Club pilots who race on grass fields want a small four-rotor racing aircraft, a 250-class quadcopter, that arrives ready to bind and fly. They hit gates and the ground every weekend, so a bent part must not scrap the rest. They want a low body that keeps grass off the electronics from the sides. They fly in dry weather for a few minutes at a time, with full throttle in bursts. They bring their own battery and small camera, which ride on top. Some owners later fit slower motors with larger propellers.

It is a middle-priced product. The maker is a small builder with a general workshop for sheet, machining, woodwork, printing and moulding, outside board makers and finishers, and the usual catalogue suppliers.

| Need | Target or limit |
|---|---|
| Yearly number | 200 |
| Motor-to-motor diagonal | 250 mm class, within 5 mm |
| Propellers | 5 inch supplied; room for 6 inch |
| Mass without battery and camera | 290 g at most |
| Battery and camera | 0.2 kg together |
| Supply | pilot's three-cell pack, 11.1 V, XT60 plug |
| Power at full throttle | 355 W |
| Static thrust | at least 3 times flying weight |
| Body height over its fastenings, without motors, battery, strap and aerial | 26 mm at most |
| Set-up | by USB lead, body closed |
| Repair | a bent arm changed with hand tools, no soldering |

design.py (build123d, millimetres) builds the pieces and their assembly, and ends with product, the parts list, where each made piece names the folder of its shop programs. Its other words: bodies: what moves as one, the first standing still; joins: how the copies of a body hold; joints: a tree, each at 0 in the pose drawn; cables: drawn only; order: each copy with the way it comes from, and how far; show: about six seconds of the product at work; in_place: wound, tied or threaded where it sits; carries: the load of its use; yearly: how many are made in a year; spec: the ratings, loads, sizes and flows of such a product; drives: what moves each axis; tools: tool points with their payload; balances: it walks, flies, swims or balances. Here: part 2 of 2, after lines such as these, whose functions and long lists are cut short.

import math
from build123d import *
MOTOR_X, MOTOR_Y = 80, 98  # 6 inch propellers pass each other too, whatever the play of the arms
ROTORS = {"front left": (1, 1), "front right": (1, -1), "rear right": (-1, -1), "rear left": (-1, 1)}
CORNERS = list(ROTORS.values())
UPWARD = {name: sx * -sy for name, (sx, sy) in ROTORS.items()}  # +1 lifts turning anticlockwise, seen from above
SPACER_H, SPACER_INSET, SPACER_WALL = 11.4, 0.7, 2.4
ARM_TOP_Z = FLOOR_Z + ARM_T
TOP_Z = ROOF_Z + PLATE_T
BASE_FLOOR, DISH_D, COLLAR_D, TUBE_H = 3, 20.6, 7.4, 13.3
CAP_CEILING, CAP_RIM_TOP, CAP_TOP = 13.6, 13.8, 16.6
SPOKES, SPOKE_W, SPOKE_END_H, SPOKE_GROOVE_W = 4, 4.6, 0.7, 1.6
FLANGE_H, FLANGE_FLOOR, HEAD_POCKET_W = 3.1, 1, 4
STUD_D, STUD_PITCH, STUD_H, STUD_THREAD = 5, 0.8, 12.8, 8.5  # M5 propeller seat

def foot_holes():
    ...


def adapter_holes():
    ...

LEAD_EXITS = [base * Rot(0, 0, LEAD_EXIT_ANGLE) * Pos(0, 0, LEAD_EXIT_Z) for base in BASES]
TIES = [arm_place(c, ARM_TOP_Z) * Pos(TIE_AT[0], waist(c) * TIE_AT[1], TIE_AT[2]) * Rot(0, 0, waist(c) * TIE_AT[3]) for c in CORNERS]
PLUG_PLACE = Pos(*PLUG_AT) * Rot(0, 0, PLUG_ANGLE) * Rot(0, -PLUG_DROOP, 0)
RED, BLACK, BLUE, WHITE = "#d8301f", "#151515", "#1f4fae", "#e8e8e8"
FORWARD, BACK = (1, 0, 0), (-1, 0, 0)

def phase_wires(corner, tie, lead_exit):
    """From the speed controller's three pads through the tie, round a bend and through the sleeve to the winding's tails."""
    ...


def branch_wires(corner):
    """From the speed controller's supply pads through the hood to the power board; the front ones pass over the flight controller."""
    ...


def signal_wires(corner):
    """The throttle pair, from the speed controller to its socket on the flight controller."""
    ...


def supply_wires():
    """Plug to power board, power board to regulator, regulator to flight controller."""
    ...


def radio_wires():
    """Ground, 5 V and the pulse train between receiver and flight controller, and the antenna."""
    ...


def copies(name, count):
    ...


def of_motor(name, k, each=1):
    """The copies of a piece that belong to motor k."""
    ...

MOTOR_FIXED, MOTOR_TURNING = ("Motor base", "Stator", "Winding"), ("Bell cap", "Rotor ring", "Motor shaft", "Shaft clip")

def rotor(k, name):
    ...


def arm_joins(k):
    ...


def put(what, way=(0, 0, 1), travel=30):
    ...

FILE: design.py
def arm_steps(k):
    """The motor goes on its arm, and is wired to the bare speed controller, which is wrapped and stuck down only then."""
    n = k + 1
    controller = [put(f"Speed controller-{n}"),  # bare: the motor's three leads, the supply pair and the throttle pair are soldered and clipped to 1 mm,
                  {"put": [f"Controller wrap-{n}"], "in_place": "wound"}]  # the direction is set as in MOTOR_SETTING and tried; then it is wrapped on its leads
    return {"group": f"arm {n}", "steps": [put(f"Arm-{n}"), put([f"{piece}-{n}" for piece in MOTOR_FIXED + MOTOR_TURNING]), put(of_motor("Motor screw", k, 4), (0, 0, -1)),
                                           put(f"Propeller adapter-{n}"), put(of_motor("Adapter screw", k, SPOKES)),
                                           {"put": [f"Lead sleeve-{n}"], "in_place": "threaded"},  # over the leads' free ends
                                           {"group": f"controller {n}", "steps": controller},
                                           put(f"Controller tape-{n}"), put(f"@controller {n}"), {"put": [f"Cable tie-{n}"], "in_place": "tied"},
                                           put(f"Controller cover-{n}"), {"put": [f"Cover tie-{n}"], "in_place": "tied"}]}


def bought(name, finish, material, grams, **more):
    return {"bought": name, "finish": finish, "material": material, "grams": grams, **more}


def thread(male, d, pitch, start, end, places=((0, 0),)):
    return [{"male": male, "d": d, "pitch": pitch, "from": [x, y, start], "to": [x, y, end]} for x, y in places]


FRAME_SHEET = {"material": "carbon fibre laminate (CFRP)", "finish": "#262422 plastic"}
PRINTED = {"material": "PETG", "finish": "#1d1e20 plastic"}
RED_ALLOY = ("#b5281a anodised aluminium", "aluminium 6061-T6")
GREEN_BLADE, BLACK_BLADE = ((f"{colour} plastic", "PA6-GF30", 2.6) for colour in ("#55f23c", "#2c2b2c"))
MOTOR = "brushless outrunner motor 1806, 2400 rpm/V, 11.1 V 90 W, balanced, with 20 AWG leads"
PROPELLER_CW, PROPELLER_CCW = (f"propeller 5 x 3, two blades, 5 mm bore, {hand}" for hand in ("clockwise", "anticlockwise"))
STRAP = "hook-and-loop battery strap 20 x 200 with buckle"
XT60 = "XT60 battery plug, male, 60 A"

# All four motors are wired alike, red, black and blue to phases A, B and C. The speed controllers of one diagonal are set to run in reverse.
# The setting is written through the throttle wire, so the flight controller's USB socket still reaches it in the finished craft.
MOTOR_SETTING = {name: "normal" if way > 0 else "reversed" for name, way in UPWARD.items()}

# Rails: 11.1 V, 32 A from a three-cell battery through the XT60 plug and two 14 AWG leads to the power board; pulling the plug cuts all drives.
#        The battery is the pilot's. As on other racers there is no fuse or switch; the wires are soldered to the speed controllers and the power board.
#        300 uF of polymer capacitors and a 13 V suppressor on the power board take the ripple and the surge of plugging in; each speed controller has 110 uF more.
#        5 V, 0.5 A from the regulator to the flight controller, and from there to the receiver. 3.3 V is made on each board.
#        The 5 V lead takes the middle two ways of a four-way plug, which is too wide for the outputs and the receiver's socket. A TVS array guards the USB pair.
# Each motor: its own 16 A speed controller with 5 A gate drivers, by its three 20 AWG leads; no brake or encoder, the rotor's position is read from the idle phase.
# Each speed controller: a 20 AWG pair from the power board, and a throttle pair from outputs 1 to 4 of the flight controller.
# Sensors: gyroscope and accelerometer on the flight controller. Receiver: one pulse train; loss of signal or disarming stops the motors.
cables = [*(lead for corner, tie_place, lead_exit in zip(CORNERS, TIES, LEAD_EXITS) for lead in phase_wires(corner, tie_place, lead_exit)),
          *(lead for corner in CORNERS for lead in (*branch_wires(corner), *signal_wires(corner))), *supply_wires(), *radio_wires()]

product = {
    "name": "Slim 250 racing quadcopter",
    "yearly": 200,
    "pieces": {
        "Bottom plate": {"folder": "body_plate", **FRAME_SHEET},  # its holes and slots are those of the top plate
        "Top plate": {"folder": "body_plate", **FRAME_SHEET},
        "Arm": {"folder": "arm", **FRAME_SHEET},
        **{f"{side.capitalize()} spacer": {"folder": f"{side}_spacer", **PRINTED} for side in ("front", "rear", "left", "right")},
        "Camera mount": {"folder": "camera_mount", **PRINTED},  # the camera's 16 mm strap comes loose in the box
        "Controller cover": {"folder": "controller_cover", **PRINTED},
        "Speed controller": {"folder": "speed_controller", "material": "FR4", "finish": "black plastic"},
        "Flight controller": {"folder": "flight_controller", "material": "FR4", "finish": "white plastic"},
        "Power board": {"folder": "power_board", "material": "FR4", "finish": "black plastic"},
        "Frame bolt": {"bought": "ISO4762 M3x20", "finish": "blackened steel"},
        "Frame nut": {"bought": "ISO10511 M3", "finish": "zinc steel"},
        "Arm bolt": {"bought": "ISO4762 M3x10", "finish": "blackened steel"},
        "Arm nut": {"bought": "ISO10511 M3", "finish": "zinc steel"},
        "Motor screw": {"bought": "ISO4762 M2x6", "finish": "blackened steel"},  # with thread locker
        "Adapter screw": {"bought": "ISO4762 M2x4", "finish": "blackened steel"},  # with thread locker
        "Propeller nut": {"bought": "ISO7040 M5", "finish": "blackened steel"},
        "Motor base": bought(MOTOR, *RED_ALLOY, 3.2, threads=thread(False, 2, 0.4, 0, BASE_FLOOR, foot_holes())),
        "Stator": bought(MOTOR, "#4c5a4c paint", "electrical steel M270-35A", 4.4),
        "Winding": bought(MOTOR, "copper", "copper", 3.2),
        "Bell cap": bought(MOTOR, *RED_ALLOY, 1.5, threads=thread(False, 2, 0.4, CAP_TOP, CAP_CEILING, [(hole.X, hole.Y) for hole in adapter_holes()])),
        "Rotor ring": bought(MOTOR, "blackened steel", "free-cutting steel 11SMnPb30", 6.6),
        "Motor shaft": bought(MOTOR, "stainless steel", "stainless steel 420", 0.5),
        "Shaft clip": bought(MOTOR, "blackened steel", "spring steel", 0.03),
        "Propeller adapter": bought("M5 propeller adapter of the 1806 motor", "#17171a anodised aluminium", "aluminium 7075-T6", 1.4,
                                    threads=thread(True, STUD_D, STUD_PITCH, FLANGE_H + STUD_H, FLANGE_H + STUD_H - STUD_THREAD)),
        "Front left propeller": bought(PROPELLER_CW, *GREEN_BLADE),
        "Front right propeller": bought(PROPELLER_CCW, *GREEN_BLADE),
        "Rear right propeller": bought(PROPELLER_CW, *BLACK_BLADE),
        "Rear left propeller": bought(PROPELLER_CCW, *BLACK_BLADE),
        "Controller wrap": bought("PVC insulating tape, two turns", "#1a1a1c plastic", "PVC", 0.35, flexible=True),
        "Lead sleeve": bought("heat-shrink tube 6, 10 long", "#1a1a1c plastic", "LDPE", 0.04, flexible=True),
        "Plus sleeve": bought("heat-shrink tube 5 red, 13 long", f"{RED} plastic", "LDPE", 0.07, flexible=True),
        "Minus sleeve": bought("heat-shrink tube 5 black, 13 long", "#1a1a1c plastic", "LDPE", 0.07, flexible=True),
        "Cable tie": bought("cable tie 1.8 x 60", "black plastic", "PA6", 0.05, flexible=True),
        "Strain relief tie": bought("cable tie 1.8 x 71", "black plastic", "PA6", 0.07, flexible=True),
        "Cover tie": bought("cable tie 1.8 x 100", "black plastic", "PA6", 0.1, flexible=True),
        "Controller tape": bought("double-sided foam tape pad 20 x 10 x 0.5", "dark grey plastic", "foam", 0.05),
        "Regulator tape": bought("double-sided foam tape pad 13 x 10 x 1", "dark grey plastic", "foam", 0.07),
        "Receiver tape": bought("double-sided foam tape pad 36 x 21 x 1", "dark grey plastic", "foam", 0.4),
        "Board spacer": bought("nylon spacer 3.2 x 5.5 x 3", "black plastic", "PA6", 0.05),
        "Board screw": bought("nylon pan head screw M3x10", "black plastic", "PA6", 0.14, threads=thread(True, 3, 0.5, 0, -10)),
        "Board nut": bought("nylon hexagon nut M3", "black plastic", "PA6", 0.05, threads=thread(False, 3, 0.5, 0, 2.4)),
        "Power board spacer": bought("nylon spacer 2.2 x 5 x 3", "black plastic", "PA6", 0.05),
        "Power board screw": bought("nylon pan head screw M2x8", "black plastic", "PA6", 0.05, threads=thread(True, 2, 0.4, 0, -8)),
        "Power board nut": bought("nylon hexagon nut M2", "black plastic", "PA6", 0.02, threads=thread(False, 2, 0.4, 0, 1.6)),
        "Signal plug": bought("JST SH plug, 2 ways, keyed", "white plastic", "PA6", 0.03),
        "Receiver plug": bought("JST SH plug, 3 ways, keyed", "white plastic", "PA6", 0.04),
        "Supply plug": bought("JST SH plug, 4 ways, keyed", "white plastic", "PA6", 0.05),
        "Regulator": bought("step-down regulator module, sleeved, 7 to 21 V in, 5 V 0.5 A out", "#56645e plastic", "FR4", 1),
        "Receiver": bought("radio receiver 2.4 GHz, 6 channels, 5 V 0.2 W", "#14161f plastic", "ABS", 8),
        "Battery plug": bought(XT60, "#f5d92e plastic", "PA6", 1.3),
        "Battery plug pin": bought(XT60, "gold", "brass C360", 1.1),
        "Battery strap": bought(STRAP, "#f2d81c fabric", "fabric", 2.4),
        "Strap tongue": bought(STRAP, "#2a292d fabric", "fabric", 0.8),
        "Strap buckle": bought(STRAP, "black plastic", "acetal (POM)", 0.5),
    },
    "bodies": {"frame": ["Bottom plate-1"], **{f"{name} rotor": rotor(k, name) for k, name in enumerate(ROTORS)}},
    "joins": [*(join for k in range(4) for join in arm_joins(k)),
              *([f"{part} tape-1", other, "glue"] for part in ("Regulator", "Receiver") for other in (f"{part}-1", "Bottom plate-1")),
              ["Plus sleeve-1", "Battery plug pin-1", "press"], ["Minus sleeve-1", "Battery plug pin-2", "press"],  # shrunk on with heat
              ["Battery strap-1", "Top plate-1", "tie"]],  # looped through two slots and closed on itself
    "joints": [{"name": name, "type": "hinge", "on": "frame", "moves": f"{name} rotor", "at": [sx * MOTOR_X, sy * MOTOR_Y, ARM_TOP_Z + TUBE_H / 2], "axis": [0, 0, 1]}
               for name, (sx, sy) in ROTORS.items()],
    # 4 mN m an ampere, less 0.5 A idle: 8 A at full throttle, 12 A for a moment; 21,000 rpm with the propeller on
    # Each rotor lifts 4.4 N at that speed, and its wash of 12 m/s cools the winding through cap, base and arm
    "drives": [{"joint": name, "by": [f"Stator-{k + 1}", f"Rotor ring-{k + 1}"], "rated": 0.03, "peak": 0.046, "speed": 21000 * 6} for k, name in enumerate(ROTORS)],
    "tools": [{"on": "Top plate-1", "at": [0, 0, TOP_Z], "payload_kg": 0.2}],
    "balances": True,
    "cables": cables,
    "order": [
        *(arm_steps(k) for k in range(4)),
        put("Bottom plate-1"),
        *(put(f"@arm {k + 1}") for k in range(4)),
        # With the long bolts dropped in as pins, the arms are set to the rotor pattern; each arm bolt is tightened to 0.8 N m against a socket on its nut
        put(copies("Arm bolt", 4), (0, 0, -1)), put(copies("Arm nut", 4)),
        put(["Regulator tape-1", "Receiver tape-1"]), put(["Regulator-1", "Receiver-1"]),
        {"group": "plug", "steps": [put(["Battery plug-1", *copies("Battery plug pin", 2)]), put(["Plus sleeve-1", "Minus sleeve-1"], PLUG_PLACE.x_axis.direction)]},
        put("@plug"), put(copies("Power board screw", 3), (0, 0, -1)), put(copies("Power board spacer", 3)),
        # The power board's twelve wires are soldered from its underside and clipped while it is still loose
        put("Power board-1"), put(copies("Power board nut", 3)), {"put": ["Strain relief tie-1"], "in_place": "tied"},
        # The spacer is lowered over the wires and the arm nuts
        put(["Left spacer-1", "Right spacer-1"]), put(["Front spacer-1", "Rear spacer-1"]),
        # The flight controller goes down under the front wires, and then sideways with its socket into the window
        put(copies("Board spacer", 4)), {"put": ["Flight controller-1"], "path": [[0, SPACER_WALL + 0.4, 0], [0, 0, 30]]},
        put(copies("Board screw", 4), (0, 0, -1)), put(copies("Board nut", 4)),
        put([*copies("Signal plug", 4)[:2], "Receiver plug-1"], FORWARD, 6), put([*copies("Signal plug", 4)[2:], "Supply plug-1"], BACK, 6),
        {"group": "lid", "steps": [put("Top plate-1"), put("Strap buckle-1"), {"put": ["Battery strap-1", "Strap tongue-1"], "in_place": "threaded"}]},
        put("@lid"), put("Camera mount-1"), put(copies("Frame bolt", 8), (0, 0, -1)), put(copies("Frame nut", 8)),
        # Each motor is run once more to see that it turns as in UPWARD, before the propellers go on
        put([f"{name.capitalize()} propeller-1" for name in ROTORS]), put(copies("Propeller nut", 4)),
    ],
    "show": [*({"move": {name: 360 * way}, "seconds": 0.5} for name, way in UPWARD.items()),
             {"move": {name: 2160 * way for name, way in UPWARD.items()}, "seconds": 2, "steady": True},
             {"move": {name: 4680 * way + 720 for name, way in UPWARD.items()}, "seconds": 2, "steady": True}],
    "carries": [{"on": ["Top plate-1"], "newtons": 8}],  # battery and camera in a climb at full throttle
    "spec": {"grams": 290,
             "volts": 11.1, "watts": 355,
             "loads": [{"on": f"Propeller adapter-{k + 1}", "newtons": 4.4, "way": [0, 0, 1]} for k in range(4)]},
}
